We need a five-axis servo takeout robot to sell to builders of injection moulding presses, who will fit it to their large machines and ship it under their own name. It stands on the fixed platen, reaches down into the open mould, takes the part and the runner separately and sets them down beside the press. We expect 200 a year. It's a mid-priced product: press builders will compare it on price, but they won't forgive stoppages.

The part with its tool weighs up to 10 kg, with its centre up to 100 mm off the tool face, and must be turned from upright to flat. We need 850 mm of vertical stroke and 1.4 m of travel along the beam. Crosswise, the part needs 250 mm and the runner 80 mm of its own, and the tool face must get 750 mm out from the foot's centreline. A full-depth takeout with a 200 mm pull off the mould may hold the press open for 3.5 s, and the 1.4 m carry-out may take 2 s. Halls have low cranes, so stay under 1,650 mm above the platen, 2.4 m long and 400 kg. The platen has eight M12 threads, in two rows 182 mm apart, four at 110 mm pitch. Tools bolt on with six M5 screws, in two columns 36 mm apart at 15 mm pitch. Supply is single-phase 220 V, 2.4 kW, and air at 0.49 MPa. It talks to the press through EUROMAP 67.

Halls are warm and dusty. Neither arm may fall if power or air fails, and a stop from the press must not drop the part. Our controls group supplies the amplifiers and controller. We have our own sheet metal, welding, machining and paint shops, and regular suppliers for castings, forgings, extrusions, mouldings, gears, heat treatment and plating.

---

The load is only 10 kg, but it hangs far from eight bolts. I allow 140 kg for everything that travels along the beam, with the load. At the drop end its middle stands about 1.46 m from the foot's centre, which makes 140 × 9.81 × 1.46 = 2.0 kN m. The beam and the overhanging pedestal add about 1.2. An arm that hits its lower stop adds some 2.8 kN for an instant, or 4 kN m more. If the far pair of M12 bolts alone held 7 kN m over 345 mm, each would carry about 10 kN; the same blow tips the foot sideways by up to 3 kN m and adds about 4 to each bolt on one side. That makes 14 kN at most, against a class 8.8 bolt's proof load of 48.9. The bolts are not the problem; stiffness and height are.

**Deep moulds under a low crane**

A one-piece arm must still be held by its upper guide block when it is down. That block's top is 773 mm above the platen, so with 850 mm of stroke the raised arm reaches 1,623 mm. That leaves 27 mm for the end plate, belt fastening and cables. I choose a telescopic arm: a middle stage that moves 475 mm and a final stage that moves twice as far. The highest point, the cable mast, then stands at 1,467 mm.

The second stage needs no motor. A belt runs round two pulleys on the middle stage; one run is held to the carriage and the other to the final stage, so the final stage doubles the movement. It also doubles the speed. A 600 W motor at 2,600 rpm, a 10:1 gearbox and a 30-tooth, 5 mm pulley give the middle stage 0.65 m/s and the tool 1.3 m/s. At 0.65 m/s the tool would need about 1.42 s each way even for 850 mm, and the takeout would take 3.8 s instead of 3.5.

The lift motor gives 1.91 × 10 × 0.94 × 2π / 0.15 = 752 N. With 8 kg for the middle stage and 7 kg for the final one, the loaded arm weighs 9.81 × (8 + 2 × 17) = 412 N at the belt. Accelerating the tool at 5.6 m/s² adds about 210 N.

Both stages are 6063 extrusions. Four hundred of each a year justify a die, and the hollow final stage, 60 × 30 mm, carries the tool's tubes inside. The rails' seats on the middle stage are milled.

**Two arms between two beams**

Part and runner need separate crosswise strokes, so each gets its own carriage and arm. A single crosswise beam would carry the arms on its flank and be twisted by them. I use two 40 × 70 × 6 mm box sections, 220 mm apart, and let the arms pass down between them. The loaded product arm and its carriage weigh about 410 N; at their farthest, 0.8 m out, they bend the pair by 410 × 800³ / (3 × 210,000 × 2 × 688,000) = 0.24 mm.

Each carriage drives itself along a fixed belt: two idlers wrap the belt round the motor's pulley. Both carriages can therefore share one belt, where closed loops would need two. Each 150 W motor gives 0.48 × 8 × 0.94 × 2π / 0.1 = 227 N. The 42 kg product carriage needs about 170 N to make its 200 mm in 0.45 s.

**The overhung beam**

For the traverse I compare a ball screw. With a 22 mm core on 1.8 m between supports, and both ends held fast, it whirls at about 1,880 rpm; at 20 mm lead that is 0.63 m/s, and the carry-out needs at least 0.7. A thicker, steeper screw would get there but costs more; a belt has no such limit. The 750 W motor, 10:1 gearbox and 25-tooth, 8 mm pulley make 1 m/s and 706 N; accelerating 140 kg at 3.3 m/s² takes 460 N.

The beam is a 230 × 145 × 10 mm box section. On a plain column it would overhang 1.28 m and sag about 0.19 mm under the carriage. I carry the pedestal out underneath as a haunch to 1,020 mm. The free length falls to 0.44 m, and the beam's own share of the sag to about 0.01 mm. Sixteen M8 screws then hold it along 1,225 mm instead of over the foot only. The pedestal is laser-cut S235, welded and then milled. A casting would need a pattern, and the same milling afterwards.

The arms reach out to one side and pull the carriage over with about 620 N m at rest. On rails 180 mm apart that is 3.4 kN down on the front rail and up on the rear one, before the carriage's own weight. So the front rail gets three size 20 blocks and the rear one two. Each rail lies against one wall of a milled groove, and both grooves are cut in one clamping.

**Turning ten kilos with air**

With the plate upright, the load's centre is 119 mm from the pivot and asks 98 × 0.119 = 11.7 N m. The link gives the cylinder a lever of 17.8 mm. One 40 mm piston makes 616 N, or 9.3 N m at 85 per cent efficiency: too little. A larger bore would not fit the 48 mm body, so I use two pistons on one rod, which give 17.8 N m. Stop screws set both ends, and air cushions slow the tool before them. Two acetal shoes in the fork take the link's side thrust off the rod.

**When something fails**

Each lift motor has a spring-applied brake, which must hold 412 × 0.15 / 2π / 10 = 1.0 N m. At the top, a spring also shoots a pin under a catch on the final stage when air fails, so that a raised arm stays up even with a broken belt. On a stop, gripper and vacuum valves stay powered.

The traverse brings 70 J into its end stop, and its motor at rated force adds 706 N × 25 mm = 18 J; the absorber takes 136 J. At threefold peak the motor would add 53 J and leave only 13 for its rotor, so its amplifier must be held to rated torque and 3,000 rpm, which isn't laid down yet. The lift and crosswise belts bear an estimated 1,620 and 650 N, less than their motors' threefold peak, so those amplifiers must be limited to 1.8 times rated torque: 1,354 and 408 N.

A loaded arm may also run down while its limit switch fails. At 3,000 rpm and 1.8 times rated torque it would bring an estimated 46 J, with the motor's rotor, to a 34 J absorber, and the 22 mm column has no wall to spare for a larger one. So the lift amplifiers hold the motors to 2,600 rpm, and their downward torque to 0.3 times rated, or 226 N; on the way down the arm's own weight is enough to speed it up. That leaves 16 J in the arm, 2 J in the rotor and (226 + 412) N × 12 mm = 8 J: 26 J together, or 33 J with a quarter in reserve.

The amplifiers go in a cabinet on the floor, away from the moving mass. The box on the carriage holds the traverse motor, valves and an input and output board. Cables run through one chain along the beam, one for each crosswise carriage and one over each arm; no cable in them bends under eight diameters.

**Putting it together**

The beam is set on a round and a diamond pin, then bolted. Rails, carriage and traverse belt follow, then risers and crosswise beams. The crosswise blocks must slide on before the stop at the near beam's tip is screwed down. Each arm's two stages are built on the bench and lowered in one after the other. Idlers go in as units with their bearings and spacers. For service, the wrist comes off with four screws.

**Against the brief**

- Payload 10 kg at 100 mm, turned through 90°: met on torque at rest, 17.8 against 11.7 N m. As the arm starts upward at 5.6 m/s², the load asks 10 × 15.4 × 0.119 = 18.3 N m, and the cylinder holds 21 before friction; that thin margin and the flip time are to be tested.
- Strokes: met, with 950 vertical (850 asked), 1,600 along the beam (1,400), 300 and 100 mm crosswise (250 and 80).
- Reach: met, 858 mm to the tool face, for 750.
- Takeout: 2.9 s calculated (0.97 + 0.45 + 0.1 + 0.45 + 0.97), to be tested.
- Carry-out: 1.7 s calculated for 1.4 m, to be tested.
- Height and length: met, under 1,650 and 2,400 mm: 1,467 mm (1,501 with the upper absorber pressed right in) and 2,174 mm (2,195 over the cable chain's bend with the carriage hard against its near stop).
- Mass: 365 kg estimated (235 fixed, 130 travelling without load) against 400, to be weighed.
- Platen and tool patterns: met, with eight M12 holes in rows 182 mm apart at 110 mm pitch, and six M5 threads in columns 36 mm apart at 15 mm.
- Supply: 220 V and 0.49 MPa are met; the motors' ratings add up to 2,250 W, and the draw within 2.4 kW is to be tested.
- EUROMAP 67 and stops: the circuit is planned, but the cabinet that links it to the press isn't in the model yet; to be tested with the cabinet.
- No falling arm: brake and latch provided; the brake's rated torque must still be checked against the 1.0 N m, holding to be tested.
- Heat and dust: idler bearings are sealed, rail blocks have wipers and the fan a filter; to be tested.
- Stoppages: not shown; the lives of belts, guides and gearboxes are to be worked out, then proved in an endurance run.
- Price: not costed; quotes are still to be asked for.

There are weak spots, and all stay open. The slim arm, fully down, gives an estimated 0.07 mm per newton crosswise, so moves inside the mould need soft ramps. In the 0.45 s moves, at 4 m/s², the load alone bends it by 10 × 4 × 0.07 = 2.8 mm. Before release I must work out whether gentler ramps fit into the takeout's spare 0.56 s; if not, the final stage needs a deeper section. The latch works only at the top and only with its air off: a belt that breaks at any other time lets the arm fall. Each final stage needs a spring-applied clamp on the middle stage's rail, closed at every stop and when power or air fails, so that either belt alone then holds the arm; while it runs, an interlocked fence keeps people out. The manual makes it a condition of fitting, and its gate stops the robot through the safety relay. If air or power fails, a part held by vacuum is lost, and the runner gripper opens. A non-return valve and a reservoir must keep the vacuum until a valve that opens only under power lets the part go, and a spring must close the gripper; how long and how firmly they hold is to be tested.

**What can still come down**

The model that follows has none of these cures for arm and part yet, and both hold up its release. Still to be worked out are the clamp's force, place and air line, the reservoir's size against the time it adds to each grip, and a spring that shuts the jaws hard enough and still lets air open them.

design.py (build123d, millimetres) builds the pieces and their assembly, and ends with product, the parts list, where each made piece names the folder of its shop programs. Its other words: bodies: what moves as one, the first standing still; joins: how the copies of a body hold; joints: a tree, each at 0 in the pose drawn; stops: copies that meet at the end of a range; loops: pins that close a linkage; couples: gears, screws, belts and cables; cables: drawn only; order: each copy with the way it comes from, and how far; show: about six seconds of the product at work; stands: false if it is held, hung or bolted down; mounted: what a wall, door or bench holds; slings: cloth or cord fast to two bodies; edge: stands at a table's edge; carries: the load of its use; yearly: how many are made in a year; spec: the ratings, loads, sizes and flows of such a product; drives: what moves each axis; tools: tool points with their payload. Part 1 of 5:

FILE: design.py
"""Five-axis servo for an injection moulding press: a traverse, two crosswise carriages and two telescopic arms."""

import math
from collections import defaultdict, namedtuple
from contextlib import contextmanager

from build123d import *


# ---------------------------------------------------------------- strokes
TRAVERSE = (-60, 1540)
CROSS = {"product": (260, 40), "runner": (40, 60)}  # away from and toward the other arm: 300 and 100
LIFT = 475  # the middle stage's; the final stage makes twice as much
OVERRUN = 5  # from each end of a stroke to its shock absorber, whose own stroke is free beyond; a limit switch trips half way, except at the top of a lift
FLIP = 90
PAYLOAD_KG, PAYLOAD_OUT, AIR_MPA = 10, 100, 0.49  # the load's centre lies that far off the tool face

# ---------------------------------------------------------------- bought units, by their catalogue sizes
# deep: the blind threads in the block; bite: how far the screws enter them
Guide = namedtuple("Guide", "name w h pitch screw hole sunk top block_w block_l gap along across deep bite nipple grams_m grams")
GUIDE_20 = Guide("linear ball guide EG20, rail and EGH20CA block", 20, 15.5, 60, "M5x20", 6, 8.5, 28, 42, 69, 6, 32, 32, 7, 5.5, 7, 2080, 240)
GUIDE_15 = Guide("linear ball guide EG15, rail and EGH15CA block", 15, 12.5, 60, "M4x16", 4.5, 5.3, 24, 34, 57, 4.5, 26, 26, 6, 4.5, 5, 1250, 150)
GUIDE_MINI = Guide("linear ball guide MGN15, rail and MGN15H block", 15, 10, 40, "M3x12", 3.5, 4.5, 16, 32, 59, 4, 25, 25, 4, 3.2, 0, 1060, 92)
GUIDE_PLAY = 0.04

Tooth = namedtuple("Tooth", "pitch back high root tip line idler")  # line: from the pulley's tips to the pitch line; idler: the least on the back of a high-flex belt
HTD_5M = Tooth(5, 1.5, 2.1, 3, 1.8, 0.57, 40)
HTD_8M = Tooth(8, 2.2, 3.4, 5, 3, 0.69, 80)

Motor = namedtuple("Motor", "watts torque rpm size length cap pilot circle screw shaft reach brake grams")  # rpm: at the axis's top speed
MOTOR_750 = Motor(750, 2.39, 3000, 80, 115, 24, 70, 90, "M6x20", 19, 30, False, 2600)
MOTOR_600 = Motor(600, 1.91, 2600, 60, 174, 28, 50, 70, "M5x20", 14, 30, True, 2200)
MOTOR_150 = Motor(150, 0.48, 4800, 40, 72, 18, 30, 46, "M4x14", 8, 18, False, 560)
MOTOR_PEAK, GEAR_EFFICIENCY, CYLINDER_EFFICIENCY = 3, 0.94, 0.85
MOTOR_FLANGE, PILOT_H = 8, 2.5

Gearbox = namedtuple("Gearbox", "ratio size square length ring ring_l adapter adapter_l pilot circle screw shaft key hub pinch pinch_at grams")
GEAR_80 = Gearbox(10, 80, False, 50, 80, 13, 80, 25, 60, 70, "M6x20", 20, 6, 48, "M5x20", 15.5, 2300)
GEAR_70 = Gearbox(10, 70, False, 49, 90, 15, 70, 26, 52, 62, "M5x20", 16, 5, 42, "M5x20", 13, 1700)
GEAR_50 = Gearbox(8, 50, True, 42, 38, 11, 42, 10, 35, 44, "M4x20", 12, 4, 24, "M3x10", 7.5, 620)

# An omega drive. face: belt's middle to the gearbox; spread: each idler from the middle; stand: belt's back to the pulley's axis
Drive = namedtuple("Drive", "name motor gear tooth teeth belt pulley_w set_screw face idler spread stand")
TRAVERSE_DRIVE = Drive("Traverse", MOTOR_750, GEAR_80, HTD_8M, 25, 25, 30, "M5x12", 34, 80, 47, 100)
CROSS_DRIVE = Drive("Cross", MOTOR_150, GEAR_50, HTD_5M, 20, 10, 15, "M4x5", 23, 60, 48.5, 38)
LIFT_DRIVE = Drive("Lift", MOTOR_600, GEAR_70, HTD_5M, 30, 25, 30, "M5x8", 34, 50, 29.5, 69)
PULLEY_RIM = 1.5
CHEEK_T, CHEEK_GAP = 12, 44
IDLER_W, CROSS_IDLER_W, BEARING_PRESS, BELT_PRESS = 30, 12, 0.015, 0.15  # the bearings' seats are N7; the belt's tension presses its back on the idlers
IDLER_BORE, CROSS_IDLER_BORE = 24, 16  # their shoulders touch the outer rings only
Bearing = namedtuple("Bearing", "bore outside width inner race")
B6001, B698 = Bearing(12, 28, 8, 17.1, 23.2), Bearing(8, 19, 6, 11.5, 15.7)
IDLER_SCREW, CROSS_IDLER_SCREW, SPIGOT_PRESS, SPIGOT_SHORT = 8, 6, 0.008, 0.5  # each spacer's spigot is pressed into its bearing, k5, and ends inside it

Chain = namedtuple("Chain", "w h radius pitch fixed moving inside")  # radius: outside; inside: the moving end's tongue lies on the inner side
TRAVERSE_CHAIN = Chain(92, 32, 100, 32, 850, 50, False)  # no cable in it bends under 8 diameters
CROSS_CHAIN = Chain(35, 26, 64, 26, 88, 185, True)
LIFT_CHAIN = Chain(32, 22, 70, 24, 573, 28, False)
CHAIN_WALL, TONGUE, TONGUE_SCREW, TONGUE_SPAN = 1.5, 25, 15, 14

Absorber = namedtuple("Absorber", "name thread body stroke rod button button_l joules grams")
BIG_ABSORBER, ABSORBER = Absorber("Big absorber", 25, 104, 25, 8, 22, 14, 136, 350), Absorber("Absorber", 14, 70, 12, 4, 12, 6, 34, 70)
ABSORBER_NUT = (32, 8)  # flats, height
PIN_HEAD, PIN_SHANK, PIN_LAND, PIN_PLAY = (8, 8), (6, 6), 2.2, 0.03  # locating pins DIN 6321, round and diamond: diameter, length
ELBOW_AXIS, ELBOW_SPOUT, ELBOW_THREAD = 7.5, 15, 3.5  # push-in elbows, M5 to a 4 mm tube
SWITCH_L, SWITCH_W, SWITCH_T, SWITCH_SPOT, SWITCH_HOLES = 34, 17, 10, 30, [(6, -4.5), (6, 4.5)]  # spot: from its tail to where it senses
SWITCH_EAR, SWITCH_STEP, SWITCH_FACE, SWITCH_RANGE = 12, 4, (7, 0.2), 4  # the ear lies a step below its top; the active face: diameter, recess

# ---------------------------------------------------------------- pedestal
BASE_L, BASE_W, BASE_T = 360, 214, 22
BASE_HOLES, BASE_HOLE_D = [(x, y) for x in (-165, -55, 55, 165) for y in (-91, 91)], 14  # M12 bolts into the platen
PEDESTAL_W, PEDESTAL_T, PEDESTAL_TOP, FOOT_X = 110, 10, 331, 178
HEEL_Z, HEEL_X = 240, -206
KNEE_X, NOSE_X, NOSE_Z, NOSE_TIP = 767, 1020, 220, 1085
SLOT_X, SLOT_L, SLOT_Z = 800, 74, 299
WALL_X = (-172, 104)
BELLY_T, BELLY_R, BELLY_X, BELLY_INSET = 8, 12, (122, 160), 6
GUSSET_X, GUSSET_T, GUSSET_H, GUSSET_TIP = 109, 12, 183, 7
FLANGE_X, FLANGE_W, FLANGE_T = (-210, 1100), 164, 12
FLANGE_SCREWS = [(-180 + 175 * k, y) for k in range(8) for y in (-69, 69)]
FLANGE_PINS, FLANGE_CLEAR, FLANGE_SINK = [(-40, -69), (920, -69)], 10, (17, 4.6)  # the screws' holes are wide enough for the welds' shrinkage

# ---------------------------------------------------------------- traverse beam
BEAM_X, BEAM_W, BEAM_H, BEAM_WALL, BEAM_R = (-359, 1785), 230, 145, 10, 12
BEAM_Z = PEDESTAL_TOP + FLANGE_T
BEAM_TOP = BEAM_Z + BEAM_H
CAP_W, CAP_H, CAP_T, CAP_R = 232, 147, 15, 10
LUG_L, LUG_W, LUG_T, LUG_HOLES, CAP_LUG_Y = 46, 24, 10, (16, 35), 60
RAIL_Y, RAIL_X, RAIL_L = 90, -345, 2090
SEAT_DEPTH, SEAT_SPARE, SEAT_RUN, SEAT_R = 2, 2, 8, 6.5  # each rail lies against one wall of a groove that is milled into its beam
RAIL_Z = BEAM_TOP - SEAT_DEPTH
EYES, TRANSPORT_LOCK = [(200, 55), (660, 55)], (100, -55)  # M12 eyebolts astride the centre of mass, with a third leg round the crosswise frame; an M8 screw locks the carriage for lifting
BELT_Y, BELT_TOP, BELT_X = 17, 510, (-352, 1776)
ANCHOR_L, ANCHOR_W, ANCHOR_TOP, ANCHOR_SLANT, SLANT_ANGLE = 48, 46, 530, 6, 30  # the block is made large enough to hold six teeth between its screws
ANCHOR_SCREWS, ANCHOR_SLOT_Y, ANCHOR_TRAVEL = [(x, y) for x in (-17.5, 17.5) for y in (-17, 17)], 18, 10
POST_T, POST_H, POST_GAP, POST_SCREW_Y = 16, 14, 6, 13
ZONE_X, ZONE_Y, ZONE_W, ZONE_H, ZONE_SCREWS = (150, 1590), -24, 16, 14, 6
ZONE_SWITCH_X = -230  # it is off the bar, over the mould, up to a traverse of 380
DOG_W, DOG_H, HOME_X, HOME_Y, DROP_X, DROP_Y = 10, 8, (137, 177), 48, (1310, 1730), 63  # the arms may come down only over the home dog and the drop bar
FLAG_W, FLAG_H, FLAG_T, FLAG_SLOT, FLAG_PITCH, FLAG_SCREW_Z = 32, 44, 3, 25, 12, 462
SENSE_GAP = 2
FLAG_GAP = 1  # a flag shows its switch only an edge, so it stands nearer than the dogs
END_STOP, END_STOP_SCREWS, END_STOP_BACK = (40, 62, 42), [(x, z) for x in (-10, 10) for z in (-21, 21)], 45  # back: from the absorber's nose
ABSORBER_Y, ABSORBER_Z = 138, 450
TRAY_T, TRAY_R, TRAY_LIP = 2, 2, 16
TRAY_X, TRAY_W, TRAY_H, TRAY_Z, TRAY_SCREWS = (-310, 650), 147, 94, 296, 5
CHAIN_X, CHAIN_Y = -250, 210
INLET_X, INLET_Z, INLET, BUTTON_THREAD = 880, 390, (80, 160, 140), 22  # well under the chain's upper run
REGULATOR_X, REGULATOR = 1060, (70, 40, 50)

# ---------------------------------------------------------------- traverse carriage and control box
MIDDLE_X = -80
CARRIAGE_X, CARRIAGE_Y, CARRIAGE_T, LIP_H = (-242, 152), (-120, 128), 17, 2  # the front blocks lie against its lip
CARRIAGE_LEDGE, CARRIAGE_NOTCH = ((-210, 40), 156), (32, 52)  # the notch passes the belt's anchor
CARRIAGE_Z = RAIL_Z + GUIDE_20.top
DECK = CARRIAGE_Z + CARRIAGE_T
BLOCKS = {-RAIL_Y: (-205, -50, 117), RAIL_Y: (-205, 117)}
WINDOW_L, WINDOW_W, LEAD_HOLE, ZONE_LEAD = 170, 36, 8, (-157, -11)
TRAVERSE_CHEEK_L, TRAVERSE_CHEEK_H, TRAVERSE_CHEEK_SCREWS, SHELF_SCREW_X = 124, 128, (-32, 0, 32), 56
PILOT_RECESS, SHAFT_HOLE = 3, 40  # the gearbox's pilot sits in a recess, which leaves the cheek whole under its screws' heads
TRAVERSE_STRIKER, TRAVERSE_STRIKER_SCREWS = (100, 24, 78), (-40, 0, 40)
EDGE_SWITCH_Y, EDGE_SWITCH_Z = (49, 67, (BEAM_W + FLAG_T) / 2), BEAM_TOP + DOG_H + SENSE_GAP + SWITCH_L  # home, drop and limit
HANGER_W, HANGER_T, HANGER_BACK, HANGER_PITCH = 30, 3, 7, 16  # set back from the chain's screws, clear of the cables that rise into the box
RISER_W, RISER_OUT, RISER_T, RISER_Y, RISER_SCREWS = 50, 5, 12, (-100, 125), (-6, 50, 90)  # set out from under its beam, clear of the idler
RISER_PINS, CROSS_BEAM_PINS = (-92, 62), (-70, 108)
BOX_W, BOX_Y, BOX_TOP, BOX_T, BOX_R = 283, (-20, 265), 792, 1.5, 1.5
RIDGE_Y, EAVE_Z, RETURN_W, BACK_T = 160, 706, 16, 2
LID_RIM, LID_PLAY, LID_SCREWS = 15, 0.2, [(13, 784), (112, 784), (237, 716.5)]
BOX_SCREW_Y, BACK_SCREW_X, BACK_SCREW_Z = (8, 118), 132.5, (560, 685)
ARCH_Y, ARCH_W, ARCH_TOP = 85, 32, 568
GAUGE_Y, GAUGE_Z, BLANK_Z, GAUGE_W, GAUGE_H = (3.5, 36), 747, 714, 21, 23
SIDE_HOLES = [(130, 731, 16), (163, 749, 5), (163, 731, 7), (163, 713, 5), (87, 738, 2.5), (79, 727, 2.5), (89, 724, 2.5)]
FAN_Y, FAN_Z, FAN, FAN_T, FAN_PITCH = 188, 711, 50, 15, 40
FLOOR_Y, FLOOR_BEND_W, FLOOR_PLAY, FLOOR_SCREWS = 128, 247, 0.5, [(-150, 143), (10, 143)]
SHELF_W, SHELF_Y, SHELF_T = 272, (-18, 160), 5
SHELF_Z = DECK + TRAVERSE_CHEEK_H
EARTH_BEAM, EARTH_BACK, EARTH_SIDE, EARTH_SHELF, EARTH_LID = (740, 425), (-105, 686), (240, 668), (-100, 154), (-110, 70)  # the last: x, and down the slope
TAB, TAB_T = 11, 2  # the mounting ears of the bought units, given as width, length, height
MANIFOLD, MANIFOLD_AT, VALVES = (64, 110, 50), (-174, 70), ["product latch", "runner latch", "upright", "flat", "gripper", "vacuum"]
CONNECTOR, CONNECTOR_CUT, CONNECTOR_Y, CONNECTOR_Z = (44, 72, 60), (52, 34), 195, {"product": 575, "runner": 630}  # on the left wall
BOARD_W, BOARD_L, BOARD_T, BOARD_AT, STANDOFF_H = 100, 120, 1.6, (-20, 75), 12  # on the shelf, under the lid
BOARD_HOLES = [(x, y) for x in (-45, 45) for y in (-55, 55)]
SOCKETS = {"product": (-30, -46), "runner": (-8, -46), "carriage": (23, -46), "air": (39, -22), "controller": (0, 2), "valves": (26, 30), "fan": (-40, 30), "supply": (-22, 52)}

# The lines in the traverse chain, by their diameters: the outer layer, then the inner one
ARM_FEEDS = {"cross motor": 5, "cross encoder": 5, "lift motor": 6, "brake": 4, "lift encoder": 5}
FEEDS = [{**{f"product {name}": d for name, d in ARM_FEEDS.items()}, "controller": 10, "supply": 5, "air": 8},
         {**{f"runner {name}": d for name, d in ARM_FEEDS.items()}, "traverse motor": 8, "traverse encoder": 5, "earth": 4}]
FEED_PITCH, ENTRY_X, ENTRY, ENTRY_ROW, EXHAUST_D = 10.5, -152, (42, 90), 12, 8  # a sealing plate in the box's floor takes each layer in a row, and the exhaust in a third

# ---------------------------------------------------------------- crosswise frame
CROSS_HALF, CROSS_Y, CROSS_W, CROSS_H, CROSS_WALL, CROSS_R = 110, (-1256, 125), 40, 70, 6, 8
CROSS_Z = DECK + RISER_T
CROSS_TOP = CROSS_Z + CROSS_H
CROSS_RAIL_Y, CROSS_RAIL_L, CROSS_SEAT_DEPTH = -1225, 1180, 1
CROSS_RAIL_Z = CROSS_TOP - CROSS_SEAT_DEPTH
TIE_W, TIE_H, TIE_T, TIE_WINDOW = 260, 73, 6, (92, 20)
TIP_STOP, TIP_STOP_Y, TIP_HOLE_Z = (28, 20, 36), -1243, 641  # it keeps a carriage on the rails while the stroke stops are off
CROSS_BELT_Y, CROSS_BELT_Z = (-1180, -55), 625
CROSS_ANCHOR_L, CROSS_ANCHOR_T, CROSS_ANCHOR_Z, CROSS_ANCHOR_SLOTS = 60, 6, (581, 636), [(x, z) for x in (-18, 18) for z in (588, 599)]
CROSS_CLAMP_H, CROSS_CLAMP_T, CROSS_CLAMP_SCREWS = 22, 4, [(x, z) for x in (-16, 16) for z in (-8, 8)]
CROSS_TRAY_Y, CROSS_TRAY_W, CROSS_TRAY_H = (-1040, -26), 76, 34

# ---------------------------------------------------------------- an arm: u along the traverse, v from the middle stage's face toward the other arm
ARM_X, ARMS_Y, ARM_HALF = -98, -455, 142
NEAR_U, FAR_U = MIDDLE_X + CROSS_HALF - ARM_X, MIDDLE_X - CROSS_HALF - ARM_X
SADDLE_Z, SADDLE_T = CROSS_RAIL_Z + GUIDE_15.top, 12  # the near blocks lie against its lip
SADDLE_TOP = SADDLE_Z + SADDLE_T
SADDLE_U, SADDLE_V, NOTCH_U, WING_V = (-184, 148), (-129, 49), (-60, 90), 66
BAY_U, BAY_V, LAND_RELIEF, SADDLE_LEAD = -72, 25, 2, (-66, -78)  # the lift's absorber and dog pass through the bay
SADDLE_BLOCKS = (-100, 20)
CROSS_MOTOR_V = -22
CROSS_BELT_U = FAR_U - CROSS_W / 2 - CROSS_ANCHOR_T - HTD_5M.back
CROSS_CHAIN_U, CROSS_CHAIN_V = -162.5, -291
UPRIGHT_W, UPRIGHT_T, UPRIGHT_Z, UPRIGHT_WINDOW = 110, 10, (582, 769), (34, 106)
UPRIGHT_PIN_U, DATUM_W, DATUM_H, DATUM_REACH = 46, 4, 1, 25  # a datum is a rib that a rail or block lies against
UPRIGHT_V = -GUIDE_MINI.top - UPRIGHT_T
LIFT_BLOCKS, LIFT_AXIS_Z, LIFT_BELT_V = (608, 743), 704, -15
LIFT_AXIS_V = LIFT_BELT_V - LIFT_DRIVE.stand
LIFT_CHEEK_H, LIFT_CHEEK_SCREWS, UPRIGHT_SCREW_Z = 112, (-117, -50), (660, 704)
HOOD_T, HOOD_RIM, HOOD_SCREW_Z, HOOD_SCREW_V = 1.5, 15, 753, (-121, -104, -64, -47)
BRACKET_U, BRACKET_T, BRACKET_V, BRACKET_H, BRACKET_CUT, BRACKET_SCREWS = 97, 10, -38, 96, (33, 58), (0, 40)
STRIKER, STRIKER_V, STRIKER_SCREWS, STRIKER_AXIS_Z = (20, 60, 48), -40, (-22, 0, 22), 600  # two absorbers meet tail to tail in its thread, and lock each other
STOP, STOP_SCREW_Z, STOP_PITCH = (18, 36, 38), 596, 20  # its top works the crosswise limit switch
LIFT_STOP_U, LIFT_STOP_V, LIFT_STOP_W, LIFT_STOP_T, LIFT_STOP_H = -61, 11, 22, 20, 92  # a column for two absorbers, likewise
LIFT_STOP_FOOT, LIFT_STOP_SCREWS, LIFT_STOP_TAILS, LIFT_STOP_THREAD = (-124, 19), (-90, -116), 20, 42
LIFT_DOG, LIFT_DOG_SCREWS = (48, 18, 22), (-15, 0, 15)
JUNCTION, JUNCTION_AT = (28, 44, 26), (-82, -48)
PROFILE_W, PROFILE_D, PROFILE_WEB, PROFILE_GAP, PROFILE_Z = 96, 22, 7, 44, (523, 1316)
PROFILE_VOID, PROFILE_PORT = (38.5, 12, 9, 10), (28, 11)
LIFT_RAIL_U, LIFT_RAIL_Z, LIFT_RAIL_L = 39, 524, 780
END_T, END_FRONT, END_CORNER, END_NECK = 12, -13, 23, 38
LIFT_BELT_Z = (523, 1303)
LIFT_ANCHOR_W, LIFT_ANCHOR_L, LIFT_CLAMP_T, LIFT_CLAMP_SCREWS, PULL_U = 46, 40, 6, [(u, z) for u in (-18, 18) for z in (-15, 15)], 8
COVER_U, COVER_V, COVER_BACK_U, COVER_T, COVER_SCREW_V, COVER_SCREW_U = 88, (-6, 50), 36, 1.5, (3, 41), 50
DOUBLER_U, DOUBLER_TEETH, DOUBLER_BELT, DOUBLER_Z, DOUBLER_SLACK = 70, 20, 15, (551, 1283.5), 0.6
DOUBLER_W, FORK_W, FORK_D, FORK_BASE, FORK_REACH, FORK_PIN = 21, 32, 20, 8, 28, 6
GRIP_W, GRIP_L, GRIP_T, GRIP_BACK_T, GRIP_SCREWS = 29, 30, 8, 4, [(u, z) for u in (-11, 11) for z in (-10, 10)]
REACH_V, REACH_Z = (-20, -8), 726
SLIDER_V, SLIDER_T, SLIDER_W, SLIDER_L, SLIDER_Z = PROFILE_WEB + GUIDE_MINI.top, 6, 44, 268, 1151
SLIDER_BLOCKS, SLIDER_SCREWS = (-90, 90), [(u, z) for u in (-11, 11) for z in (-126, -52, 52, 126)]
TUBE_W, TUBE_D, TUBE_Z = 60, 30, (412, 1285)
TUBE_WALLS, TUBE_RIB, TUBE_PORT = (7, 4, 10), 4, (25, 8.5)  # toward the guide, away from it, at the sides
TUBE_V = SLIDER_V + SLIDER_T + TUBE_D / 2
TUBE_WINDOW, TUBE_WINDOW_Z = (35, 54), 460
HEEL, HEEL_SCREWS = (56, 14, 73), [(u, z) for u in (-12.5, 12.5) for z in (31, 64)]
END_BLOCK, END_BLOCK_V = (78, 52, 21), 36
TUBE_PLATE_T, WRIST_BLOCK_SCREWS = 8, [(u, v) for u in (-32, 32) for v in (17, 44)]  # the product arm's is in two layers, and the wrist comes off with the lower
VACUUM_U, VACUUM_V, VACUUM_Z = -32, 54, 7  # the tool's vacuum passage in the wrist block
MAST_U, MAST_W, MAST_T, MAST_H, MAST_FLANGE, MAST_FOOT, MAST_FLARE = 18, 40, 2, 182, 18, 44, (22, 50)
MAST_SLOT, MAST_TIE_Z = (22, 4.5), 1311
MAST_BLOCK_T, MAST_HOLE_U, MAST_HOLE_D, MAST_SCREW, MAST_SIDE_U = 14, 7.5, 13, 11, -14
LIFT_CHAIN_Z, STAND_H, STAND_FLANGE = 1363, 192, 14
STAND_BLOCK, STAND_SCREW, STAND_WEB_SCREWS = (30, 36, 40), (22, 10), [(v, z) for v in (-8, 8) for z in (8, 32)]
LATCH, LATCH_U, LATCH_PIN, LATCH_STROKE = (38, 34, 26), -61, 8, 10  # beside the final stage
LATCH_SCREWS, LATCH_SINK = [(-u, v) for u in (7, 31) for v in (-12, 12)], 4.5
LATCH_PORT, LATCH_PASSAGE = 17, 2  # the port lies in the flank, that far behind the face, and feeds the piston's rod side
CATCH, CATCH_Z, CATCH_RAMP, CATCH_RISE = (26, 18, 28), 666, 30, 11  # the ramp begins 4 beyond the shot pin

# ---------------------------------------------------------------- wrist and gripper
TOOL_Z = TUBE_Z[0] - END_BLOCK[2]
PIVOT_V, PIVOT_Z, PIVOT_D, BUSH_D, BUSH_L, BUSH_FLANGE = 18, 238, 8, 10, 10, (15, 1)
WRIST_W, WRIST_NOSE, WRIST_SHOULDER, WRIST_GROOVE, WRIST_GROOVE_U = 48, 8, 39, 3, 14
WRIST_CYLINDER_L, WRIST_SCREWS = 104, [(u, v) for u in (-19, 19) for v in (-18, 18)]
WRIST_BORE, WRIST_ROD, WRIST_STROKE, WRIST_WALL, WRIST_PISTON, WRIST_PORTS = 40, 12, 35, 7, 6, [(-6, -20), (6, -92)]  # two pistons on one rod
WRIST_CUSHION, NEEDLE, NEEDLES = 6, (4, 2), [(6, -4), (-6, -100)]  # an air cushion at each end brakes the tool before the stop screws; a sunk needle sets each
FLIP_W, FLIP_FACE, FLIP_T, FLIP_TOP, FLIP_FOOT, FLIP_LIP = 55, -19, 8, 22, -34, 7
FLIP_HOLES = [(u, z) for u in (-18, 18) for z in (9, -6, -21)]  # M5, for the tool
KNUCKLE_W, LEVER, LEVER_ANGLE, LEVER_R, LEVER_FILLET = 26, 24, -30, 6.5, 4.5
LINK_L, LINK_R, LINK_T, LINK_PIN, CLEVIS_W, SIDE_PLAY = 20, 5.5, 8, 5, 20, 0.2
WAY_W, WAY_SPAN, SHOE_L, SHOE_T, EYE_PIN_L = 8, 38, 14, 8.5, 35  # two shoes on the rod's pin run in greased ways in the fork, and take the link's side thrust
WAVE_WASHER, WAVE_GAP, WEB_Z = (8.4, 16, 0.5), 0.6, 11  # 1.6 high when free, the washer presses the knuckle against the other bush
SET_Z, UPRIGHT_SET_U, FLAT_SET_U = 17, 19, 8.5  # stop screws in the fork square the plate, upright and flat
ROD_V = WRIST_W / 2 - WRIST_NOSE  # from the pivot
BAR, BAR_V = (110, 24, 20), 50
GRIPPER_W, GRIPPER_D, GRIPPER_V, GRIPPER_L, GRIPPER_NOSE, GRIPPER_PORT = 26, 24, 48, 60, 18, 22
GRIPPER_BORE, GRIPPER_SPRING = 20, 15  # the spring's newtons
JAW_PLATE, JAW_PLATE_SCREWS = (28, 51, 3), [(-7, -5), (7, -5)]
JAW_U, JAW_Z, JAW_L, JAW_PIN, JAW_OPEN, JAW_TIP = 6, 269, 37, 4, 13, 5
JAW_TEETH, JAW_PITCH, JAW_FLUTE_R, JAW_BITE, JAW_FLARE = 4, 4, 3.2, 0.5, (2.5, 3)
JAW_SLITS, JAW_SLIT_W, JAW_SLIT_DEEP, JAW_SLIT_R = (-5, 0, 5), 3, 1, 6  # across the flutes
CAM_Z, CAM_PIN, CAM_ANGLE, CAM_RUN, CAM_TONGUE = 14, 3, 12, 8, 3
JAW_TARGET = 4.3  # from the pivot to the lever's outer corner, which comes well inside the runner switch's range when the jaws shut on nothing
RUN_PLAY, JAW_PLAY = 0.05, 0.1  # the jaws are hardened after reaming

# ---------------------------------------------------------------- screws: pitch, clearance hole, counterbore, cap head, key, button head and its height
Thread = namedtuple("Thread", "pitch clear bore head key button dome")
THREADS = {3: Thread(0.5, 3.4, 6, 5.5, 2.5, 5.7, 1.65), 4: Thread(0.7, 4.5, 8, 7, 3, 7.6, 2.2), 5: Thread(0.8, 5.5, 10, 8.5, 4, 9.5, 2.75),
           6: Thread(1, 6.6, 11, 10, 5, 10.5, 3.3), 8: Thread(1.25, 9, 15, 13, 6, 14, 4.4)}
PITCHES = {**{d: t.pitch for d, t in THREADS.items()}, 12: 1.75, ABSORBER.thread: 1.5, BUTTON_THREAD: 1.5, BIG_ABSORBER.thread: 1.5}
STANDARDS = {"Cap screw": "ISO4762", "Button screw": "ISO7380", "Sunk screw": "ISO10642", "Set screw": "ISO4026"}
NUTS = {"Nut M3": ("ISO4032", 5.5, 2.4), "Nut M5": ("ISO4032", 8, 4.7), "Nut M6": ("ISO4032", 10, 5.2), "Thin nut M4": ("ISO4035", 7, 2), "Thin nut M5": ("ISO4035", 8, 2.5), "Lock nut M4": ("ISO10511", 7, 5)}  # flats, height
LOCK_WASHERS = {3: (7, 0.6), 4: (9, 0.8), 5: (11, 1)}  # conical spring washers DIN 6908, captive on the screws that clamp thin sheet: outside, thickness
WASHER, STUD, CLINCH_HOLE = (5.3, 10, 1), (4, 10), 4.2
COUNTERSINK, DRILL_POINT = 2.24, 0.3  # times the diameter
LEAD_IN, PIN_PRESS = 0.4, 0.02

X, Y, Z = Vector(1, 0, 0), Vector(0, 1, 0), Vector(0, 0, 1)
CUT = Mode.SUBTRACT
ON_BASE = (Align.CENTER, Align.CENTER, Align.MIN)


def span(pair):
    return pair[1] - pair[0]


def middle(pair):
    return (pair[0] + pair[1]) / 2


def spaced(length, count, margin):
    return [margin + k * (length - 2 * margin) / (count - 1) for k in range(count)]


def corners(circle):
    """Four holes on a bolt circle, on the diagonals."""
    return [(a * circle / math.sqrt(8), b * circle / math.sqrt(8)) for a in (-1, 1) for b in (-1, 1)]


def turned(point, degrees):
    c, s = math.cos(math.radians(degrees)), math.sin(math.radians(degrees))
    return point[0] * c - point[1] * s, point[0] * s + point[1] * c


def thread_of(size):
    """'M5x20' is (5, 20)."""
    return tuple(int(n) for n in size[1:].split("x"))


def with_overrun(low, high):
    return [low - OVERRUN, high + OVERRUN]


def extended(absorber):
    return absorber.body + absorber.stroke + absorber.button_l


def rod_eye(flip):
    """How high the wrist rod's pin stands over the pivot."""
    v, z = turned((LEVER, 0), LEVER_ANGLE + flip)
    return z + math.sqrt(LINK_L ** 2 - (v - ROD_V) ** 2)


def tip_radius(tooth, teeth):
    return round(teeth * tooth.pitch / (2 * math.pi) - tooth.line, 2)


DOUBLER_R = tip_radius(HTD_5M, DOUBLER_TEETH)
DOUBLER_V = SLIDER_V + SLIDER_T + GRIP_T - DOUBLER_R
DOUBLER_FRONT = DOUBLER_V - DOUBLER_R - DOUBLER_SLACK
LID_SLOPE = math.degrees(math.atan2(BOX_TOP - EAVE_Z, BOX_Y[1] - RIDGE_Y))
CRANK, WRIST_TRAVEL = turned((LEVER, 0), LEVER_ANGLE), rod_eye(FLIP) - rod_eye(0)
FORK_SLOT = (-KNUCKLE_W / 2 - BUSH_FLANGE[1], KNUCKLE_W / 2 + WAVE_GAP + BUSH_FLANGE[1])
FORK_TOP = TOOL_Z - WRIST_CYLINDER_L - PIVOT_Z
SADDLE_DATUM = NEAR_U + GUIDE_15.block_w / 2
UP_SWITCH_U = -TUBE_W / 2 - CATCH[0] - SENSE_GAP - SWITCH_L
LIFT_NOSES = [SADDLE_TOP + LIFT_STOP_TAILS + side * extended(ABSORBER) for side in (-1, 1)]
LIFT_SWITCH = (LIFT_STOP_U - LIFT_STOP_W / 2 - SWITCH_T, LIFT_STOP_V, LIFT_NOSES[1] + OVERRUN / 2 - SWITCH_SPOT)
CARRIAGE_DATUM = -RAIL_Y - GUIDE_20.block_w / 2
JAW_GAP = GRIPPER_D - 2 * JAW_PLATE[2]
CAM_OFFSET = JAW_U * math.cos(math.radians(CAM_ANGLE)) + CAM_Z * math.sin(math.radians(CAM_ANGLE))
GRIP_STROKE = round(CAM_Z - (CAM_OFFSET - JAW_U * math.cos(math.radians(CAM_ANGLE + JAW_OPEN))) / math.sin(math.radians(CAM_ANGLE + JAW_OPEN)), 1)


# ================================================================ sketches and features
def outline(points):
    """A face inside (x, y) or (x, y, corner radius) points."""
    rim = []
    for before, (x, y, *radius), after in zip([points[-1], *points], points, [*points[1:], points[0]]):
        here = Vector(x, y)
        back, on = (Vector(*before[:2]) - here).normalized(), (Vector(*after[:2]) - here).normalized()
        if radius and radius[0]:
            half = math.radians(back.get_angle(on)) / 2
            leg, rise = radius[0] / math.tan(half), radius[0] / math.sin(half) - radius[0]
            rim.append((here + back * leg, here + (back + on).normalized() * rise, here + on * leg))
        else:
            rim.append((here,))
    edges = []
    for corner, following in zip(rim, [*rim[1:], rim[0]]):
        if len(corner) == 3:
            edges.append(Edge.make_three_point_arc(*corner))
        if (following[0] - corner[-1]).length > 1e-6:
            edges.append(Edge.make_line(corner[-1], following[0]))
    face = Face(Wire(edges))
    return face if face.normal_at().Z > 0 else -face


def folded(points, thickness, radius):
    """The section of bent sheet: the metal lies left of the line through the points."""
    line = [Vector(*p) for p in points]
    left = [Z.cross((b - a).normalized()) for a, b in zip(line, line[1:])]
    near, far = [], []
    for k, p in enumerate(line):
        a, b = left[max(k - 1, 0)], left[min(k, len(left) - 1)]
        q, turn = p + (a + b) * (thickness / (1 + a.dot(b))), a.cross(b).Z
        radii = (0, 0) if abs(turn) < 1e-9 else (radius + thickness, radius) if turn > 0 else (radius, radius + thickness)
        near.append((p.X, p.Y, radii[0]))
        far.append((q.X, q.Y, radii[1]))
    return outline(near + far[::-1])


def slab(xs, ys, zs, mode=Mode.ADD):
    with Locations((middle(xs), middle(ys), middle(zs))):
        Box(abs(span(xs)), abs(span(ys)), abs(span(zs)), mode=mode)


def both(size):
    return -size / 2, size / 2


def disc(d, zs, at=(0, 0), mode=Mode.ADD):
    with Locations((*at, middle(zs))):
        Cylinder(d / 2, abs(span(zs)), mode=mode)


def rod(d, start, way, length, mode=Mode.ADD):
    add(Solid.make_cylinder(d / 2, length, Plane(Vector(start), z_dir=way)), mode=mode)


def spin(points):
    """A turned shape about z from (radius, z) points."""
    revolve(Plane.XZ * outline(points), Axis.Z)


# A hole. thread: its tapped length; sink: counterbore (diameter, depth); cone: the countersink's diameter; fine: reamed or bored
Hole = namedtuple("Hole", "at way d depth through thread sink cone fine", defaults=(True, 0, None, 0, False))
HOLES = defaultdict(list)  # by piece, in its own coordinates; the screws and pins of the build below call for them


def drill(piece):
    """Cuts the piece's hole series."""
    tools = []
    for h in HOLES[piece]:
        r, mouth = h.d / 2, [(h.d / 2, 0)]
        if h.sink:
            mouth = [(h.sink[0] / 2, 0), (h.sink[0] / 2, h.sink[1]), (r, h.sink[1])]
        if h.cone:
            mouth = [(h.cone / 2, 0), (r, h.cone / 2 - r)]
        end = [(r, h.depth), (0, h.depth + h.d * DRILL_POINT * (h.fine and not h.through))]
        if h.thread and h.depth > h.thread:
            core = r - PITCHES[h.d] / 2
            end = [(r, h.thread), (core, h.thread), (core, h.depth), (0, h.depth + 2 * core * DRILL_POINT)]
        lead = [(0, -0.5), (mouth[0][0], -0.5)] if h.cone else [(0, 0)]
        section = Face(Wire.make_polygon([(a, 0, b) for a, b in lead + mouth + end]))
        tools.append(Plane(h.at, z_dir=h.way) * Solid.revolve(section, 360, Axis.Z))
    if tools:
        add(tools, mode=CUT)


def block(piece, length, width, height, radius=0):
    """A plain block on its base, with its holes."""
    with BuildPart() as part:
        with BuildSketch():
            RectangleRounded(length, width, radius) if radius else Rectangle(length, width)
        extrude(amount=height)
        drill(piece)
    return part.part


def ribs(tooth, length, belt, floor):
    """The ribs between which a belt's teeth lie, on a clamp that runs along x about the origin."""
    with BuildSketch(Plane.XY.offset(floor)) as lands:
        with GridLocations(tooth.pitch, 0, round(length / tooth.pitch) - 1, 1):
            Rectangle(tooth.pitch - tooth.root, belt)
    extrude(lands.sketch, amount=rib_height(tooth))


def rib_height(tooth):
    return tooth.high + 0.2


# ================================================================ pedestal and traverse beam
def make_base_plate():
    return block("Base plate", BASE_L, BASE_W, BASE_T)


def make_pedestal_side():
    rim = [(-FOOT_X, BASE_T), (FOOT_X, BASE_T), (KNEE_X, NOSE_Z, 40), (NOSE_X, NOSE_Z, 20), (NOSE_TIP, PEDESTAL_TOP), (HEEL_X, PEDESTAL_TOP), (-FOOT_X - 4, HEEL_Z, 100)]
    with BuildPart() as side:
        with BuildSketch():
            add(outline(rim))
            with Locations((SLOT_X, PEDESTAL_TOP)):
                RectangleRounded(SLOT_L, 2 * (PEDESTAL_TOP - SLOT_Z), 3, mode=CUT)
        extrude(amount=PEDESTAL_T)
    return side.part


def make_pedestal_wall():
    with BuildPart() as wall:
        with BuildSketch():
            Rectangle(PEDESTAL_W - 2 * PEDESTAL_T, PEDESTAL_TOP - BASE_T)
            Circle(6, mode=CUT)  # vents the welded box
        extrude(amount=PEDESTAL_T)
    return wall.part


def make_nose_rib():
    return block("Nose rib", PEDESTAL_W - 2 * PEDESTAL_T, PEDESTAL_TOP - NOSE_Z, PEDESTAL_T)


def make_belly_plate():
    rise = NOSE_Z + BELLY_INSET - BASE_T
    line = [(BELLY_X[0], 0), (BELLY_X[1], 0), (KNEE_X, rise), (NOSE_X - PEDESTAL_T, rise)]
    with BuildPart() as belly:
        with BuildSketch(Plane.XZ):
            add(folded(line, BELLY_T, BELLY_R))
        extrude(amount=PEDESTAL_W / 2 - PEDESTAL_T, both=True)
    return belly.part


def make_gusset():
    foot, clip = (BASE_W - PEDESTAL_W) / 2, 8  # the clipped corner clears the side's weld
    with BuildPart() as gusset:
        with BuildSketch():
            Polygon((clip, 0), (foot, 0), (GUSSET_TIP, GUSSET_H), (0, GUSSET_H), (0, clip), align=None)
        extrude(amount=GUSSET_T / 2, both=True)
    return gusset.part


def make_top_flange():
    return block("Top flange", span(FLANGE_X), FLANGE_W, FLANGE_T, 3)


def box_section(piece, length, width, height, wall, radius, seats, depth):
    with BuildPart() as beam:
        with BuildSketch(Plane.YZ):
            RectangleRounded(width, height, radius)
            RectangleRounded(width - 2 * wall, height - 2 * wall, radius - wall, mode=CUT)
        extrude(amount=length)
        with BuildSketch(Plane.XY.offset(height / 2)):
            for g, start, rail_l, y, side in seats:  # side: the wall that the rail touches
                with Locations((start + rail_l / 2, y - side * SEAT_SPARE / 2)):
                    RectangleRounded(rail_l + 2 * SEAT_RUN, g.w + SEAT_SPARE, SEAT_R)
        extrude(amount=-depth, mode=CUT)
        drill(piece)
    return beam.part


def make_traverse_beam():
    seats = [(GUIDE_20, RAIL_X - BEAM_X[0], RAIL_L, side * RAIL_Y, side) for side in (-1, 1)]
    return box_section("Traverse beam", span(BEAM_X), BEAM_W, BEAM_H, BEAM_WALL, BEAM_R, seats, SEAT_DEPTH)


def make_beam_cap():
    return block("Beam cap", CAP_W, CAP_H, CAP_T, CAP_R)


def make_lug():
    return block("Lug", LUG_L, LUG_W, LUG_T)


def toothed(piece, tooth, belt, length, width, height, slots=()):
    """The half of a belt clamp that takes the teeth."""
    with BuildPart() as part:
        with BuildSketch():
            Rectangle(length, width)
            for spot in slots:
                with Locations(spot):
                    SlotCenterToCenter(ANCHOR_TRAVEL, THREADS[5].clear, mode=CUT)
        extrude(amount=height - rib_height(tooth))
        ribs(tooth, length, belt, height - rib_height(tooth))
        drill(piece)
    return part.part


def make_traverse_anchor():
    return toothed("Traverse anchor", HTD_8M, TRAVERSE_DRIVE.belt, ANCHOR_L, ANCHOR_W, BELT_TOP - HTD_8M.back - BEAM_TOP, [(0, -ANCHOR_SLOT_Y), (0, ANCHOR_SLOT_Y)])


def make_traverse_clamp():
    """Its waist leaves the anchor's own screws free for the key."""
    with BuildPart() as clamp:
        with BuildSketch():
            RectangleRounded(ANCHOR_L, ANCHOR_W, 2)
            with GridLocations(0, ANCHOR_W, 1, 2):
                RectangleRounded(ANCHOR_TRAVEL + 13, ANCHOR_W - TRAVERSE_DRIVE.belt - 1, 4.2, mode=CUT)
        extrude(amount=ANCHOR_TOP - BELT_TOP)
        back, top = ANCHOR_L / 2, ANCHOR_TOP - BELT_TOP
        extrude(Plane.XZ * outline([(back, top), (back - ANCHOR_SLANT, top), (back, top - ANCHOR_SLANT / math.tan(math.radians(SLANT_ANGLE)))]), amount=ANCHOR_W, both=True, mode=CUT)
        drill("Traverse clamp")
    return clamp.part


def make_tension_post():
    return block("Tension post", POST_T, ANCHOR_W, POST_H, 2)


def make_zone_bar():
    return block("Zone bar", span(ZONE_X), ZONE_W, ZONE_H)


def make_dog():
    return block("Dog", span(HOME_X), DOG_W, DOG_H)


def make_drop_bar():
    return block("Drop bar", span(DROP_X), DOG_W, DOG_H)


def make_end_stop():
    return block("End stop", *END_STOP)


def make_limit_flag():
    """Its slot sets the point at which the limit switch trips. The origin lies in the middle of the slot."""
    top = EDGE_SWITCH_Z - SWITCH_L - FLAG_GAP - FLAG_SCREW_Z
    with BuildPart() as flag:
        with BuildSketch():
            with Locations((0, FLAG_H / 2 - top)):
                RectangleRounded(FLAG_W, FLAG_H, 2)
            SlotOverall(FLAG_SLOT, THREADS[4].clear, mode=CUT)
        extrude(amount=FLAG_T)
    return flag.part


def tray(piece, length, width, height):
    with BuildPart() as part:
        with BuildSketch(Plane.YZ):
            add(folded([(0, height), (0, 0), (width, 0), (width, TRAY_LIP)], TRAY_T, TRAY_R))
        extrude(amount=length)
        drill(piece)
    return part.part


def make_traverse_tray():
    return tray("Traverse tray", span(TRAY_X), TRAY_W, TRAY_H)


# ================================================================ traverse carriage and control box
def make_traverse_carriage():
    (left, right), (front, back), (ledge, rear), (deep, wide) = CARRIAGE_X, CARRIAGE_Y, CARRIAGE_LEDGE, CARRIAGE_NOTCH
    rim = [(left, front, 2), (right, front, 2), (right, back, 2), (ledge[1], back, 6), (ledge[1], rear, 2), (ledge[0], rear, 2), (ledge[0], back, 6), (left, back, 2),
           (left, BELT_Y + wide / 2, 2), (left + deep, BELT_Y + wide / 2, 3), (left + deep, BELT_Y - wide / 2, 3), (left, BELT_Y - wide / 2, 2)]
    with BuildPart() as plate:
        with BuildSketch(Plane.XY.offset(-LIP_H)):
            add(outline(rim))
            with Locations((MIDDLE_X, BELT_Y)):
                RectangleRounded(WINDOW_L, WINDOW_W, 6, mode=CUT)
        extrude(amount=LIP_H + CARRIAGE_T)
        slab(CARRIAGE_X, (CARRIAGE_DATUM, rear), (-LIP_H, 0), CUT)
        drill("Traverse carriage")
    return plate.part


def make_traverse_striker():
    return block("Traverse striker", *TRAVERSE_STRIKER)


def cheek(piece, xs, ys):
    """A side plate of a drive, about the pulley's axis."""
    with BuildPart() as plate:
        with BuildSketch(), Locations((middle(xs), middle(ys))):
            Rectangle(span(xs), span(ys))
        extrude(amount=CHEEK_T / 2, both=True)
        drill(piece)
    return plate.part


TRAVERSE_AXIS_Z = BELT_TOP + TRAVERSE_DRIVE.stand
TRAVERSE_CHEEK = both(TRAVERSE_CHEEK_L), (TRAVERSE_AXIS_Z - SHELF_Z, TRAVERSE_AXIS_Z - DECK)
LIFT_CHEEK = both(LIFT_CHEEK_H), (SADDLE_V[0] - LIFT_AXIS_V, UPRIGHT_V - LIFT_AXIS_V)


def make_traverse_motor_cheek():
    return cheek("Traverse motor cheek", *TRAVERSE_CHEEK)


def make_traverse_outer_cheek():
    return cheek("Traverse outer cheek", *TRAVERSE_CHEEK)


def idler(diameter):
    """A plain roller with a bearing seat at each end."""
    r, seat, rib, half, lead = diameter / 2, (B6001.outside - BEARING_PRESS) / 2, IDLER_BORE / 2, IDLER_W / 2, 0.5
    end = [(rib, half - B6001.width), (seat, half - B6001.width), (seat, half - lead), (seat + lead, half), (r - lead, half), (r, half - lead)]
    with BuildPart() as roller:
        spin(end + [(a, -b) for a, b in end[::-1]])
    return roller.part


def make_traverse_idler():
    return idler(TRAVERSE_DRIVE.idler)


def make_lift_idler():
    return idler(LIFT_DRIVE.idler)


def make_cross_idler():
    r, seat, rib, half, lead = CROSS_DRIVE.idler / 2, (B698.outside - BEARING_PRESS) / 2, CROSS_IDLER_BORE / 2, CROSS_IDLER_W / 2, 0.5
    with BuildPart() as roller:
        spin([(rib, half), (rib, B698.width / 2), (seat, B698.width / 2), (seat, lead - half), (seat + lead, -half), (r - lead, -half), (r, lead - half), (r, half - lead), (r - lead, half)])
    return roller.part


def collar(bearing):
    """The radius of what bears on an inner ring only."""
    return math.floor(bearing.inner - 0.5) / 2


def spacer(bearing, screw, length):
    """Its collar stands on z = 0, on the inner ring; the spigot keeps it in the bearing while the idler is fitted."""
    r, seat, bore, tip, lead = collar(bearing), (bearing.bore + SPIGOT_PRESS) / 2, screw / 2 + 0.1, SPIGOT_SHORT - bearing.width, 0.5
    with BuildPart() as part:
        spin([(bore, tip), (seat - LEAD_IN, tip), (seat, tip + LEAD_IN), (seat, 0), (r, 0), (r, length - lead), (r - lead, length), (bore, length)])
    return part.part


def make_idler_spacer():
    return spacer(B6001, IDLER_SCREW, (CHEEK_GAP - IDLER_W) / 2)


def make_idler_sleeve():
    r, bore, length, edge = collar(B6001), IDLER_SCREW / 2 + 0.1, IDLER_W - 2 * B6001.width, 0.3
    with BuildPart() as sleeve:
        spin([(bore, 0), (r, 0), (r, length - edge), (r - edge, length), (bore, length)])
    return sleeve.part


def make_cross_spacer():
    return spacer(B698, CROSS_IDLER_SCREW, SADDLE_Z - CROSS_BELT_Z - B698.width / 2)


CHAIN_TOP = TRAY_Z + TRAY_T + 2 * TRAVERSE_CHAIN.radius


def make_chain_hanger():
    with BuildPart() as hanger:
        with BuildSketch(Plane.YZ):
            add(folded([(0, DECK - 1 - CHAIN_TOP), (0, 0), (CHAIN_Y + TONGUE_SPAN + 6 - CARRIAGE_LEDGE[1], 0)], HANGER_T, HANGER_T))
        extrude(amount=HANGER_W / 2, both=True)
        drill("Chain hanger")
    return hanger.part


def make_riser():
    return block("Riser", RISER_W, span(RISER_Y), RISER_T)


def box_wall(plan):
    """A wall of the control box, sloping to the back; its top edge stays under the lid's bends. The origin lies on the carriage's top, in the box's middle plane."""
    knee, edge = BOX_Y[1] - BACK_T - BOX_T - BOX_R - 1, BOX_TOP - BOX_R
    extrude(folded(plan, BOX_T, BOX_R), amount=edge - DECK)
    slope = outline([(y, z - DECK) for y, z in ((RIDGE_Y, edge), (knee, EAVE_Z - 1), (BOX_Y[1], EAVE_Z - 1), (BOX_Y[1], edge))])
    extrude(Plane.YZ * slope, amount=BOX_W, both=True, mode=CUT)

def make_control_box():
    """Front and right side in one sheet, with a lap for the left side."""
    half, front, back = BOX_W / 2, BOX_Y[0], BOX_Y[1] - BACK_T
    with BuildPart() as box:
        box_wall([(BOX_T - half, front + RETURN_W), (BOX_T - half, front), (half, front), (half, back), (half - RETURN_W, back)])
        for side in (-1, 1):  # the crosswise beams and their risers run in under the front
            x = side * CROSS_HALF
            slab((x - CROSS_W / 2 - 2, x + CROSS_W / 2 + 2), (front, front + BOX_T), (0, CROSS_TOP + 2 - DECK), CUT)
            slab((x - side * (CROSS_W / 2 + 2), side * half), (front, front + (RETURN_W if side < 0 else 5)), (0, RISER_T + 1), CUT)
        with BuildSketch(Plane.YZ.offset(half).shift_origin((half, 0, -DECK))):
            with Locations((ARCH_Y, DECK)):
                SlotOverall(2 * (ARCH_TOP - DECK), ARCH_W, rotation=90)
            for y, z, d in SIDE_HOLES:
                with Locations((y, z)):
                    Circle(d / 2)
            with Locations(*[(y, GAUGE_Z) for y in GAUGE_Y]):
                Rectangle(GAUGE_W - 2, GAUGE_H - 2)
            with Locations(*[(y, BLANK_Z) for y in GAUGE_Y]):  # knock-outs for two more switches; their slits are a sheet's thickness wide
                Rectangle(GAUGE_W, GAUGE_H)
                Rectangle(GAUGE_W - BOX_T * 2, GAUGE_H - BOX_T * 2, mode=CUT)
                Rectangle(BOX_T, GAUGE_H, mode=CUT)
        extrude(amount=-BOX_T, mode=CUT)
        drill("Control box")
    return box.part


def make_box_side():
    """The left side, with the fan's grille and the cut-outs for the arms' connectors"""
    half, back = BOX_W / 2, BOX_Y[1] - BACK_T
    with BuildPart() as side:
        box_wall([(RETURN_W - half, back), (-half, back), (-half, BOX_Y[0])])
        with BuildSketch(Plane.YZ.offset(-half).shift_origin((-half, 0, -DECK))):
            with Locations((FAN_Y, FAN_Z)), GridLocations(0, 6, 1, 5):
                SlotOverall(FAN - 10, 4)
            with Locations(*[(CONNECTOR_Y, z) for z in CONNECTOR_Z.values()]):
                RectangleRounded(*CONNECTOR_CUT, 3)
        extrude(amount=BOX_T, mode=CUT)
        drill("Box side")
    return side.part


def make_box_back():
    """Back and overhanging floor; both are wider than the bend between them, and reach the side walls."""
    top, relief = EAVE_Z - 3 - DECK, 3 * BACK_T
    with BuildPart() as back:
        with BuildSketch(Plane.YZ):
            add(folded([(FLOOR_Y, 0), (BOX_Y[1], 0), (BOX_Y[1], top)], BACK_T, BACK_T))
        extrude(amount=FLOOR_BEND_W / 2, both=True)
        slab(both(BOX_W - 2 * BOX_T), (BOX_Y[1] - BACK_T, BOX_Y[1]), (relief, top))
        slab(both(BOX_W - 2 * (BOX_T + FLOOR_PLAY)), (FLOOR_Y, BOX_Y[1] - relief), (0, BACK_T))
        with BuildSketch(), Locations((ENTRY_X - MIDDLE_X, CHAIN_Y)):
            RectangleRounded(*ENTRY, 4)
        extrude(amount=BACK_T, mode=CUT)
        drill("Box back")
    return back.part


def make_box_lid():
    """Flat, then sloping to the back, with a rim at the front and sides; the origin lies under the ridge."""
    half, bend = BOX_W / 2 + BOX_T, BOX_T + BOX_R
    front, slope = BOX_Y[0] - LID_PLAY - BOX_T - RIDGE_Y, LID_SLOPE
    run, drop = math.hypot(BOX_TOP - EAVE_Z, BOX_Y[1] - RIDGE_Y) + 2, BOX_T - LID_RIM
    mitre = math.tan(math.radians(slope / 2))
    with BuildPart() as lid:
        with BuildSketch(Plane.YZ):
            add(folded([(front + BOX_T, drop), (front + BOX_T, 0), (0, 0), turned((run, 0), -slope)], BOX_T, BOX_R))
        extrude(amount=half - bend, both=True)
        for tilt, way, length in ((0, -1, -front - bend - 0.5), (-slope, 1, run)):
            panel = Rot(tilt, 0, 0)
            start = 2 * BOX_R  # the rims begin beside the ridge's bend, and are mitred below their own
            shape = [(way * start, BOX_T + 1), (way * start, -BOX_R), (way * max(start, 0.4 - drop * mitre), drop), (way * length, drop), (way * length, BOX_T + 1)]
            section = folded([(BOX_T - half, drop), (BOX_T - half, 0), (half - BOX_T, 0), (half - BOX_T, drop)], BOX_T, BOX_R)
            rims = Solid.extrude(Plane.XZ * section, Y * way * length) & Solid.extrude(Plane.YZ.offset(-half) * outline(shape), X * 2 * half)
            add(panel * rims)
        drill("Box lid")
    return lid.part


def make_shelf():
    return block("Shelf", SHELF_W, span(SHELF_Y), SHELF_T, 4)


def make_io_board():
    return block("IO board", BOARD_W, BOARD_L, BOARD_T)


# ================================================================ crosswise frame
def cross_beam(piece):
    seat = (GUIDE_15, CROSS_RAIL_Y - CROSS_Y[0], CROSS_RAIL_L, 0, 1)
    return box_section(piece, span(CROSS_Y), CROSS_W, CROSS_H, CROSS_WALL, CROSS_R, [seat], CROSS_SEAT_DEPTH)


def make_near_cross_beam():
    return cross_beam("Near cross beam")


def make_far_cross_beam():
    return cross_beam("Far cross beam")


def make_tie_plate():
    with BuildPart() as plate:
        with BuildSketch():
            RectangleRounded(TIE_W, TIE_H, 3)
            RectangleRounded(*TIE_WINDOW, 3, mode=CUT)
        extrude(amount=TIE_T)
    return plate.part


def make_tip_stop():
    return block("Tip stop", *TIP_STOP, 1)


def make_cross_anchor():
    """Its slots let the belt be pulled tight; the origin lies on the belt's middle line."""
    low, high = (z - CROSS_BELT_Z for z in CROSS_ANCHOR_Z)
    with BuildPart() as anchor:
        with BuildSketch():
            with Locations((0, (low + high) / 2)):
                Rectangle(CROSS_ANCHOR_L, high - low)
            with Locations(*[(x, z - CROSS_BELT_Z) for x, z in CROSS_ANCHOR_SLOTS]):
                SlotCenterToCenter(ANCHOR_TRAVEL, THREADS[5].clear, mode=CUT)
        extrude(amount=CROSS_ANCHOR_T - rib_height(HTD_5M))
        ribs(HTD_5M, CROSS_ANCHOR_L, CROSS_DRIVE.belt, CROSS_ANCHOR_T - rib_height(HTD_5M))
        drill("Cross anchor")
    return anchor.part


def make_cross_clamp():
    return block("Cross clamp", CROSS_ANCHOR_L, CROSS_CLAMP_H, CROSS_CLAMP_T, 2)


def make_cross_tray():
    return tray("Cross tray", span(CROSS_TRAY_Y), CROSS_TRAY_W, CROSS_TRAY_H)


def make_stroke_stop():
    return block("Stroke stop", *STOP)


# ================================================================ arm carriages
def saddle_outline(mirrored, stock=0):
    """The upright seats on a land in the notch. stock: left on that land for the mill."""
    (left, right), (front, back), half = SADDLE_U, SADDLE_V, UPRIGHT_W / 2
    land, relief = UPRIGHT_V + stock, UPRIGHT_V - LAND_RELIEF
    rim = [(left, front, 2), (right, front, 2), (right, back, 2), (NOTCH_U[1], back), (NOTCH_U[1], relief, 4.5), (half, relief), (half, land), (-half, land), (-half, relief),
           (BAY_U, relief, 3), (BAY_U, BAY_V, 3), (NOTCH_U[0], BAY_V, 2), (NOTCH_U[0], WING_V, 2), (left, WING_V, 2)]
    return outline([(u, -v if mirrored else v, *radius) for u, v, *radius in rim])


def saddle(piece, mirrored):
    with BuildPart() as plate:
        with BuildSketch(Plane.XY.offset(-LIP_H)):
            add(saddle_outline(mirrored))
        extrude(amount=LIP_H + SADDLE_T)
        slab((SADDLE_U[0], SADDLE_DATUM), both(2 * span(SADDLE_V)), (-LIP_H, 0), CUT)
        drill(piece)
    return plate.part


def make_product_saddle():
    return saddle("Product saddle", False)


def make_runner_saddle():
    return saddle("Runner saddle", True)


def make_lift_motor_cheek():
    return cheek("Lift motor cheek", *LIFT_CHEEK)


def make_lift_outer_cheek():
    return cheek("Lift outer cheek", *LIFT_CHEEK)


def make_upright():
    """Carries the lift blocks, one pair against its datum; the idlers reach the belt through its window."""
    datum = LIFT_RAIL_U - GUIDE_MINI.block_w / 2
    with BuildPart() as plate:
        with BuildSketch():
            with Locations((0, middle(UPRIGHT_Z) - LIFT_AXIS_Z)):
                RectangleRounded(UPRIGHT_W, span(UPRIGHT_Z), 2)
            RectangleRounded(*UPRIGHT_WINDOW, 4.5, mode=CUT)
        extrude(amount=UPRIGHT_T)
        for edge, z, side in zip(UPRIGHT_Z, LIFT_BLOCKS, (1, -1)):
            slab((datum - DATUM_W, datum), (edge - LIFT_AXIS_Z, z + side * DATUM_REACH - LIFT_AXIS_Z), (UPRIGHT_T, UPRIGHT_T + DATUM_H))
        drill("Upright")
    return plate.part


def make_drive_hood():
    """The origin lies on the cheeks' top front edge."""
    half, lift = CHEEK_GAP / 2 + CHEEK_T, HOOD_T
    length = UPRIGHT_V - 2 - SADDLE_V[0]
    with BuildPart() as hood:
        with BuildSketch(Plane.YZ):
            add(folded([(-lift, 1 - LIFT_CHEEK_H), (-lift, lift), (length, lift)], HOOD_T, HOOD_T))
        extrude(amount=half - HOOD_T, both=True)
        with BuildSketch(Plane.XZ.offset(-0.5)):
            add(folded([(-half, 2 * lift - HOOD_RIM), (-half, lift), (half, lift), (half, 2 * lift - HOOD_RIM)], HOOD_T, HOOD_T))
        extrude(amount=0.5 - length)
        drill("Drive hood")
    return hood.part


def make_side_bracket():
    back = SADDLE_V[1]
    with BuildPart() as bracket:
        with BuildSketch():
            Polygon((BRACKET_V, 0), (back, 0), (back, BRACKET_H - BRACKET_CUT[1]), (back - BRACKET_CUT[0], BRACKET_H), (BRACKET_V, BRACKET_H), align=None)
        extrude(amount=BRACKET_T / 2, both=True)
        drill("Side bracket")
    return bracket.part


def make_striker():
    return block("Striker", *STRIKER)


def make_lift_stop():
    """The origin lies on the absorbers' axis, level with the saddle's top; y is up. The limit switch's ear lies on the column's back."""
    half, toe, foot = LIFT_STOP_W / 2, LIFT_STOP_FOOT[0] - LIFT_STOP_U, LIFT_STOP_FOOT[1]
    back = -half - SWITCH_STEP
    with BuildPart() as stop:
        with BuildSketch():
            add(outline([(toe, 0), (half, 0), (half, LIFT_STOP_H), (back, LIFT_STOP_H), (back, foot, 6), (toe, foot, 2)]))
        extrude(amount=LIFT_STOP_T / 2, both=True)
        drill("Lift stop")
    return stop.part
